We supply data-centre operators, who need to close unused rack units so that hot exhaust does not run back to the cold aisle.
We want a 1U 19-inch metal blank panel of our own, sold singly and in pairs.

1. It closes one unit of a rack to EIA-310 / IEC 60297. Units repeat every 44.45 mm. The neighbours are 43.65 mm high, or are more of these panels. Overall width is 483 ± 0.5 mm.
2. It mounts on the front posts with four M6 rack screws in cage nuts, which the rack supplies. The hole rows are 465.1 ± 1.6 mm apart, and the unit's outer holes are 31.75 mm above each other. The posts leave 450 mm clear between them.
3. It has no vents. Once fitted, no opening around it passes a 3 mm rod.
4. A 50 N push on the middle of the face bends it no more than 2 mm and leaves no set.
5. Its metal is bonded to the rack frame at 0.1 ohm or less, without a separate wire.
6. It ships in our stock carton, 450 x 60 x 20 mm inside. Any work left to the customer needs only a cross-head screwdriver and no sorting of left from right.
7. Mass is at most 350 g, without rack screws.
8. The front is matt black, with no step over 0.3 mm between neighbouring surfaces and no edge that cuts a hand.
9. A technician can remove it from the front with the rack running and the neighbouring units in place.
10. It is used indoors in dry air.
11. We expect 50,000 a year. The cost aim is 2.00 euros each, packed, with tooling counted separately.

# The design

**What the brief fixes**

The rack fixes the width, the screw positions and the 450 mm opening. Two needs pull against each other: the front is 483 mm wide, but the carton is 450 mm long. The governing load is 50 N at mid-span. I take the rack screws as simple supports 465 mm apart, so the bending moment is 50 × 465 / 4 = 5,800 N mm.

**Decisions**

1. **Split the panel near its ends.** The carton's longest diagonal is about 454 mm, so a one-piece panel cannot go in. Two halves joined in the middle would fit, but would put the joint at the highest bending moment and a seam across the centre. I use a 440 mm panel with a separate ear at each end. The panel also passes between the posts.

2. **Make the face a shallow channel.** A flat 1.2 mm strip has a second moment of area of 43.88 × 1.2³ / 12 = 6.3 mm⁴ and would sag about 80 mm. A flat steel strip that meets 2 mm must be 4.1 mm thick, and weighs about 620 g. Flanges along the top and bottom, 10 mm deep over all, raise the second moment to about 515 mm⁴.
   - Sag: 50 × 465³ / (48 × 210,000 × 515) = 1.0 mm.
   - Stress at the flange tips: 5,800 × 7.9 / 515 = 89 MPa.
   - An 8 mm channel has only about 266 mm⁴ and reaches about 140 MPa, at which DC01 steel may yield.

3. **Use 1.2 mm DC01 steel.** Aluminium has a third of the stiffness, so this section would sag 2.9 mm. It also costs more, which works against the price aim. Steel of 1.5 mm would bring the set to about 349 g, with almost nothing left under 350 g.

4. **Fill the unit's height.** The panel is 44 mm high over its coat, and the bare steel is 43.88 mm. Two stacked panels leave a 0.45 mm slit. The price is a spare of only 0.225 mm a side within the pitch.

5. **Step the ear so that the front is flush.** A flat ear behind the panel would leave the face 1.2 mm proud of the pads. A joggle sets the ear's tongue back by the panel's 1.2 mm. It has two 50° bends of 0.75 mm inside radius, half the ear's thickness. It begins at the panel's end, and the pad is flat 2.4 mm further out, before the post begins at 5 mm. The two coats in the lap leave the pad about 0.12 mm behind the face.

6. **Fit the tongue between the bends.** The panel's inside bend radius is 0.6 mm, which leaves 40.28 mm of flat. The tongue is 40 mm high, or 40.12 mm coated, so it lies flat on the back of the face. It laps 14 mm.

7. **Put the threads in the ear.** Loose nuts would need a second tool. Pressed-in nuts would add 200,000 parts a year. Plain 1.5 mm sheet gives at most 1.5 / 0.7 = 2.1 turns of M4. Collars extruded 1 mm rearward make the thread 2.5 mm long, of which 2.0 mm is clear of the rounded mouth: nearly three turns.

8. **Let two screws at each end hold the ear square.** They are 20 mm apart and 6 mm from the panel's end, where their 8.5 mm flanges still lie wholly on the face. The 4.3 mm holes are 4.18 mm when coated, so the play is 0.09 mm a side and an ear can turn 0.18 / 20 rad, or 0.5°. That lifts its outer corner 0.22 mm, nearly all the spare height, so assembly includes a levelling step.

9. **Bond through the screws.** Teeth 0.15 mm high under each screw's flange cut the 0.06 mm coat. At 1.2 N m a screw clamps with about 1,000 N. Its 18 tooth tips cover 18 × 1.2 × 0.15 = 3.2 mm², so they press with about 300 MPa. The ear's threads and the back of its pad stay bare, which dry indoor air allows.

10. **Slot the pads for the rack's scatter.** The slots measure 9.3 x 6.3 mm when coated and are punched 0.12 mm larger. An M6 screw can shift 1.65 mm sideways and 0.15 mm up or down.

11. **Use one ear for both ends.** It is symmetrical about mid-height, so half a turn fits it to the other end. One die makes all 100,000 a year.

**Making 50,000 a year**

- **Panel:** progressive die from 1.2 mm coil. Folding on a brake would mean 100,000 flange bends a year, which does not suit the price aim. The die wants one thickness, rounded flange corners and holes clear of the bends. The burr faces inward and the edges are brushed.
- **Ear:** progressive die from 1.5 mm DC01 coil, with the collars drawn and tapped in the die, then tumbled. The collars stay clear of the joggle.
- **Coat:** matt black powder on panels and ears separately, before assembly. Threads are plugged and pad backs taped.
- **Bought:** four M4 x 6 cross-recessed serrated flange screws, class 4.8, black zinc. Their tips end 6 mm behind the face, inside the 10 mm flanges.

**Putting it together**

1. The factory packs one panel, two ears and four screws.
2. The customer lays an ear's tongue behind one end of the panel, collars rearward, and starts two screws from the front.
3. The second ear, turned half a turn, goes on the other end in the same way.
4. The panel stands on one flange on a table, which levels the pads with it. The four screws are then tightened to about 1.2 N m.
5. The panel goes between the posts and the rack screws go in.

**Check against the brief**

1. *Unit and width:* met at nominal sizes with levelled ears and centred cage nuts. Width is 482.9 to 483.3 mm over coat and joint play. The 0.15 mm of slot play stays within the 0.225 mm spare, but leaves only 0.075 mm a side for making. Before release, the drawings must limit panel and pads to 44.15 mm high over the coat, and the die maker must show that the bends can hold it. Ears left fully askew can touch another of these panels.
2. *Posts:* met. The slots accept rows 461.7 to 468.3 mm apart. The body behind the pads spans 445 mm and keeps 0.9 mm from a post at full sideways shift.
3. *Openings:* met. The largest are notches about 2 mm wide at the ears' corners. They still leak a little air.
4. *Push:* met by calculation, with 1.0 mm sag and 89 MPa in the panel. The bolted pads resist the panel's end slope, which I estimate puts 1 N m into each ear. Across the slots, the ear's weakest section, that is 1,000 / (31 × 1.5² / 6) = 86 MPa. A push test should confirm it. At 140 MPa yield the panel takes a set from about 78 N, so it is no handle or shelf.
5. *Bond:* to be tested. Painted posts also need the rack's own bonding nuts and screws.
6. *Carton and customer's work:* met. The longest piece is 440 mm, the ears lie inside the channel, and one screwdriver does the work, on any flat table. A pair fits the 60 x 20 mm section if the channels interlock, one flange of each inside the other, at about 46 x 12 mm. The customer sets the torque by feel.
7. *Mass:* met, at about 290 g.
8. *Front:* the step is missed at the joints. Pads and face are within about 0.12 mm of each other, but four screw heads stand 2.6 mm proud, and a groove 2.4 mm wide and about 1.3 mm deep marks each joint. A one-piece panel would have neither, so before release the buyer must choose between a carton 485 mm long inside and a front that keeps its heads and grooves. The model still has the 440 mm panel with separate ears, not the one-piece panel. The longer panel would need a new die layout, and its 1.2 mm pads would have to be worked out for the push. The colour is met. Edge feel is to be tested.
9. *Removal:* met. Four rack screws come out and the panel draws straight forward.
10. *Dry indoor use:* met by the coat, with bare steel only at the hidden contacts.
11. *Volume and cost:* the dies suit the volume. Cost is not worked out, and must be priced against the 2.00 euros, packed, before release; thin mild steel, one ear for both ends and threads formed in the sheet serve it.

design.py (build123d, millimetres) builds the pieces and their assembly, and ends with product, the parts list, where each made piece names the folder of its shop programs. Its other words: order: each copy with the way it comes from, and how far; stands: false if it is held, hung or bolted down; mounted: what a wall, door or bench holds; carries: the load of its use; yearly: how many are made in a year; spec: the ratings, loads, sizes and flows of such a product; tools: tool points with their payload.

FILE: design.py
"""1U 19-inch blank panel: a steel channel with a joggled ear screwed to each end."""
from math import radians, tan

from build123d import *


# Rack face over the coat: EIA-310 / IEC 60297, 19 inch, 1U, with slots for M6 rack screws
WIDTH = 483
HEIGHT = 44
SLOT_SPAN = 465
SLOT_PITCH = 31.75
SLOT_L = 9.3
SLOT_W = 6.3

# The bare steel leaves room for the powder where the rack face must fit
COAT = 0.06
STEEL_H = HEIGHT - 2 * COAT
PUNCHED_L = SLOT_L + 2 * COAT
PUNCHED_W = SLOT_W + 2 * COAT

# Panel
PANEL_L = 440
PANEL_T = 1.2
DEPTH = 10
PANEL_BEND_R = 0.6
FLANGE_CORNER_R = 1
CLEARANCE_D = 4.3  # ISO 273 fine for M4, so that the screws hold the ears square

# Lap joint
SCREW_INSET = 6
SCREW_PITCH = 20
SCREW_X = PANEL_L / 2 - SCREW_INSET

# Ear; x runs outward from the panel's end
EAR_T = 1.5
EAR_REACH = (WIDTH - PANEL_L) / 2
SLOT_X = (SLOT_SPAN - PANEL_L) / 2
PAD_CORNER_R = 3
SHOULDER_R = 0.75
SHOULDER_ANGLE = 10  # how far the pad's full height runs into the joggle's bend
TONGUE_H = 40
TONGUE_L = 14  # lap behind the panel
TONGUE_CORNER_R = 2
THREAD_D = 4  # ISO metric M4 x 0.7
THREAD_PITCH = 0.7
COLLAR_D = THREAD_D + EAR_T
COLLAR_H = 1  # as high as the hole's metal gives
COLLAR_R = 0.5  # at its root and its drawn-in mouth

# Joggle: sets the tongue back by the panel's thickness, so that pad and face are flush
JOGGLE_R = EAR_T / 2
JOGGLE_ANGLE = 50
JOGGLE_X = JOGGLE_R * tan(radians(JOGGLE_ANGLE / 2))  # foot of the step: its bend begins at the panel's end
JOGGLE_RUN = PANEL_T / tan(radians(JOGGLE_ANGLE))
PAD_X = JOGGLE_X + JOGGLE_RUN + (JOGGLE_R + EAR_T) * tan(radians(JOGGLE_ANGLE / 2))  # where the pad is flat

# Flange screw M4 x 6, cross recess ISO 4757 H2
SCREW_L = 6
TIP_CHAMFER = 0.4
RIM_D = 8.5
RIM_H = 0.7
RIM_EDGE_R = 0.25
DOME_D = 6
HEAD_H = 2.6
RECESS_D = 4.4
RECESS_W = 0.7
RECESS_CORE = 1.4  # square between the wings
RECESS_DEPTH = 2.2
SCREW_TURNS = (-8, 22)

# Serrations under the rim cut through the coat and bond the panel to the ear's bare thread
TEETH = 18
TOOTH_RING_D = 6.5
TOOTH_L = 1.2
TOOTH_W = 0.15  # at the tip
TOOTH_H = 0.15


def make_panel():
    """Channel along x, with its face on y = 0 and its flanges toward +y."""
    with BuildPart() as panel:
        with BuildSketch(Plane.YZ) as section:
            Rectangle(DEPTH, STEEL_H, align=(Align.MIN, Align.CENTER))
            fillet(section.vertices().group_by(Axis.X)[0], PANEL_BEND_R + PANEL_T)
            with Locations((PANEL_T, 0)):
                RectangleRounded(2 * DEPTH, STEEL_H - 2 * PANEL_T, PANEL_BEND_R,
                                 align=(Align.MIN, Align.CENTER), mode=Mode.SUBTRACT)
        extrude(amount=PANEL_L / 2, both=True)
        fillet(panel.edges().filter_by(Axis.Z).group_by(Axis.Y)[-1], FLANGE_CORNER_R)
        with Locations(Plane.XZ), GridLocations(2 * SCREW_X, SCREW_PITCH, 2, 2):
            Hole(CLEARANCE_D / 2)
    return panel.part


def make_ear():
    """Slotted pad with its face on y = 0, and a set-back tongue with two tapped collars."""
    skew = EAR_T * tan(radians(JOGGLE_ANGLE / 2))
    foot, crest = (JOGGLE_X, PANEL_T), (JOGGLE_X + JOGGLE_RUN, 0)
    back_foot, back_crest = (foot[0] + skew, PANEL_T + EAR_T), (crest[0] + skew, EAR_T)
    shoulder = Plane(Location((PAD_X, JOGGLE_R + EAR_T), (90, -SHOULDER_ANGLE, 0)))  # through the axis of the pad's bend
    tongue_back = Plane.XZ.offset(-PANEL_T - EAR_T)
    with BuildPart() as ear:
        # Joggled strip
        with BuildSketch() as section:
            Polygon((-TONGUE_L, PANEL_T), foot, crest, (EAR_REACH, 0), (EAR_REACH, EAR_T),
                    back_crest, back_foot, (-TONGUE_L, PANEL_T + EAR_T), align=None)
            for corner, radius in ((foot, JOGGLE_R), (back_crest, JOGGLE_R),
                                   (crest, JOGGLE_R + EAR_T), (back_foot, JOGGLE_R + EAR_T)):
                fillet(section.vertices().sort_by_distance(corner)[0], radius)
        extrude(amount=STEEL_H / 2, both=True)
        # Outline: the tongue is narrowed to lie between the panel's bends
        with BuildSketch(shoulder) as outline:
            Rectangle(2 * EAR_REACH, STEEL_H, align=(Align.MIN, Align.CENTER))
            Rectangle(2 * TONGUE_L, TONGUE_H, align=(Align.MAX, Align.CENTER))
            fillet(outline.vertices().group_by(Axis.X)[1], SHOULDER_R)
        extrude(amount=EAR_REACH, both=True, mode=Mode.INTERSECT)
        fillet(ear.edges().filter_by(Axis.Y).group_by(Axis.X)[-1], PAD_CORNER_R)
        fillet(ear.edges().filter_by(Axis.Y).group_by(Axis.X)[0], TONGUE_CORNER_R)
        # Rack slots
        with BuildSketch(Plane.XZ):
            with Locations((SLOT_X, 0)), GridLocations(0, SLOT_PITCH, 1, 2):
                SlotOverall(PUNCHED_L, PUNCHED_W)
        extrude(amount=-EAR_T, mode=Mode.SUBTRACT)
        # Extruded collars, tapped M4
        with BuildSketch(tongue_back):
            with Locations((-SCREW_INSET, 0)), GridLocations(0, SCREW_PITCH, 1, 2):
                Circle(COLLAR_D / 2)
        extrude(amount=-COLLAR_H)
        fillet(ear.edges(Select.LAST).filter_by(GeomType.CIRCLE).group_by(Axis.Y)[0], COLLAR_R)
        with Locations(tongue_back), Locations((-SCREW_INSET, 0)), GridLocations(0, SCREW_PITCH, 1, 2):
            Hole(THREAD_D / 2)
        fillet(ear.edges(Select.LAST).filter_by(GeomType.CIRCLE).group_by(Axis.Y)[0], COLLAR_R)
    return ear.part


def make_flange_screw():
    """Bought screw: the teeth under its rim bear on z = 0 and the shank points to -z."""
    with BuildPart() as screw:
        with BuildSketch(Plane.XZ) as profile:
            with BuildLine():
                Polyline((0, HEAD_H), (0, -SCREW_L), (THREAD_D / 2 - TIP_CHAMFER, -SCREW_L),
                         (THREAD_D / 2, TIP_CHAMFER - SCREW_L), (THREAD_D / 2, TOOTH_H),
                         (RIM_D / 2, TOOTH_H), (RIM_D / 2, RIM_H), (DOME_D / 2, RIM_H))
                TangentArc((0, HEAD_H), (DOME_D / 2, RIM_H), tangent=(1, 0))
            make_face()
            fillet(profile.vertices().sort_by_distance((RIM_D / 2, RIM_H))[0], RIM_EDGE_R)
        revolve(axis=Axis.Z)
        # Serrations
        with BuildSketch(), PolarLocations(TOOTH_RING_D / 2, TEETH):
            Rectangle(TOOTH_L, TOOTH_W)
        extrude(amount=TOOTH_H, taper=-45)
        # Cross recess
        for wing in (Plane.XZ, Plane.YZ):
            with BuildSketch(wing):
                Polygon((-RECESS_W, HEAD_H - RECESS_DEPTH), (RECESS_W, HEAD_H - RECESS_DEPTH),
                        (RECESS_D / 2, HEAD_H), (-RECESS_D / 2, HEAD_H), align=None)
            extrude(amount=RECESS_W / 2, both=True, mode=Mode.SUBTRACT)
        with BuildSketch(Plane.XY.offset(HEAD_H)):
            Rectangle(RECESS_CORE, RECESS_CORE, rotation=45)
        extrude(amount=-RECESS_DEPTH, taper=5, mode=Mode.SUBTRACT)
    return screw.part


if __name__ == "__main__":
    panel, ear, screw = make_panel(), make_ear(), make_flange_screw()
    middle = Location((0, 0, STEEL_H / 2), (0, 0, 90))  # the face looks toward +x
    seats = [middle * Location((x, 0, z), (90, 0, turn))
             for x in (-SCREW_X, SCREW_X) for z, turn in zip((SCREW_PITCH / 2, -SCREW_PITCH / 2), SCREW_TURNS)]
    assembly = Compound(children=[
        middle * panel,  # Panel-1
        middle * Location((-PANEL_L / 2, 0, 0), (0, 180, 0)) * ear,  # Ear-1
        middle * Location((PANEL_L / 2, 0, 0)) * ear,  # Ear-2
        *[seat * screw for seat in seats],  # Flange screw
    ])

product = {
    "name": "1U 19-inch blank panel with screw-on ears",
    "yearly": 50000,
    "pieces": {
        "Panel": {"folder": "panel", "material": "steel DC01", "finish": "#303032 paint"},
        # The ear's threads and the back of its pad stay bare, for the earth bond
        "Ear": {"folder": "ear", "material": "steel DC01", "finish": "#303032 paint",
                "threads": [{"male": False, "d": THREAD_D, "pitch": THREAD_PITCH,
                             "from": [-SCREW_INSET, PANEL_T, z], "to": [-SCREW_INSET, PANEL_T + EAR_T + COLLAR_H, z]}
                            for z in (SCREW_PITCH / 2, -SCREW_PITCH / 2)]},
        "Flange screw": {"bought": "cross-recessed pan head serrated flange screw M4x6, class 4.8, black zinc",
                         "material": "steel", "finish": "blackened steel", "grams": 1.1,
                         "threads": [{"male": True, "d": THREAD_D, "pitch": THREAD_PITCH,
                                      "from": [0, 0, 0], "to": [0, 0, -SCREW_L]}]},
    },
    "order": [
        {"put": ["Panel-1"]},
        {"put": ["Ear-1"], "from": [-1, 0, 0], "travel": 20},
        {"put": ["Flange screw-1", "Flange screw-2"], "from": [1, 0, 0], "travel": 15},
        {"put": ["Ear-2"], "from": [-1, 0, 0], "travel": 20},
        {"put": ["Flange screw-3", "Flange screw-4"], "from": [1, 0, 0], "travel": 15},
    ],
    "stands": False,
    "mounted": ["Ear-1", "Ear-2"],  # by the rack's own four M6 screws and cage nuts
    "carries": [{"on": ["Panel-1"], "newtons": 50, "way": [-1, 0, 0]}],  # a hand's push
    "spec": {
        "size": [DEPTH + HEAD_H, WIDTH, HEIGHT],
        "grams": 290,
        "mates": [["Ear-1", "rack 19 1U"]],
        "swap": {"pull": [1, 0, 0], "grip": "Ear-1", "tools": True},  # once the rack screws are out
    },
}
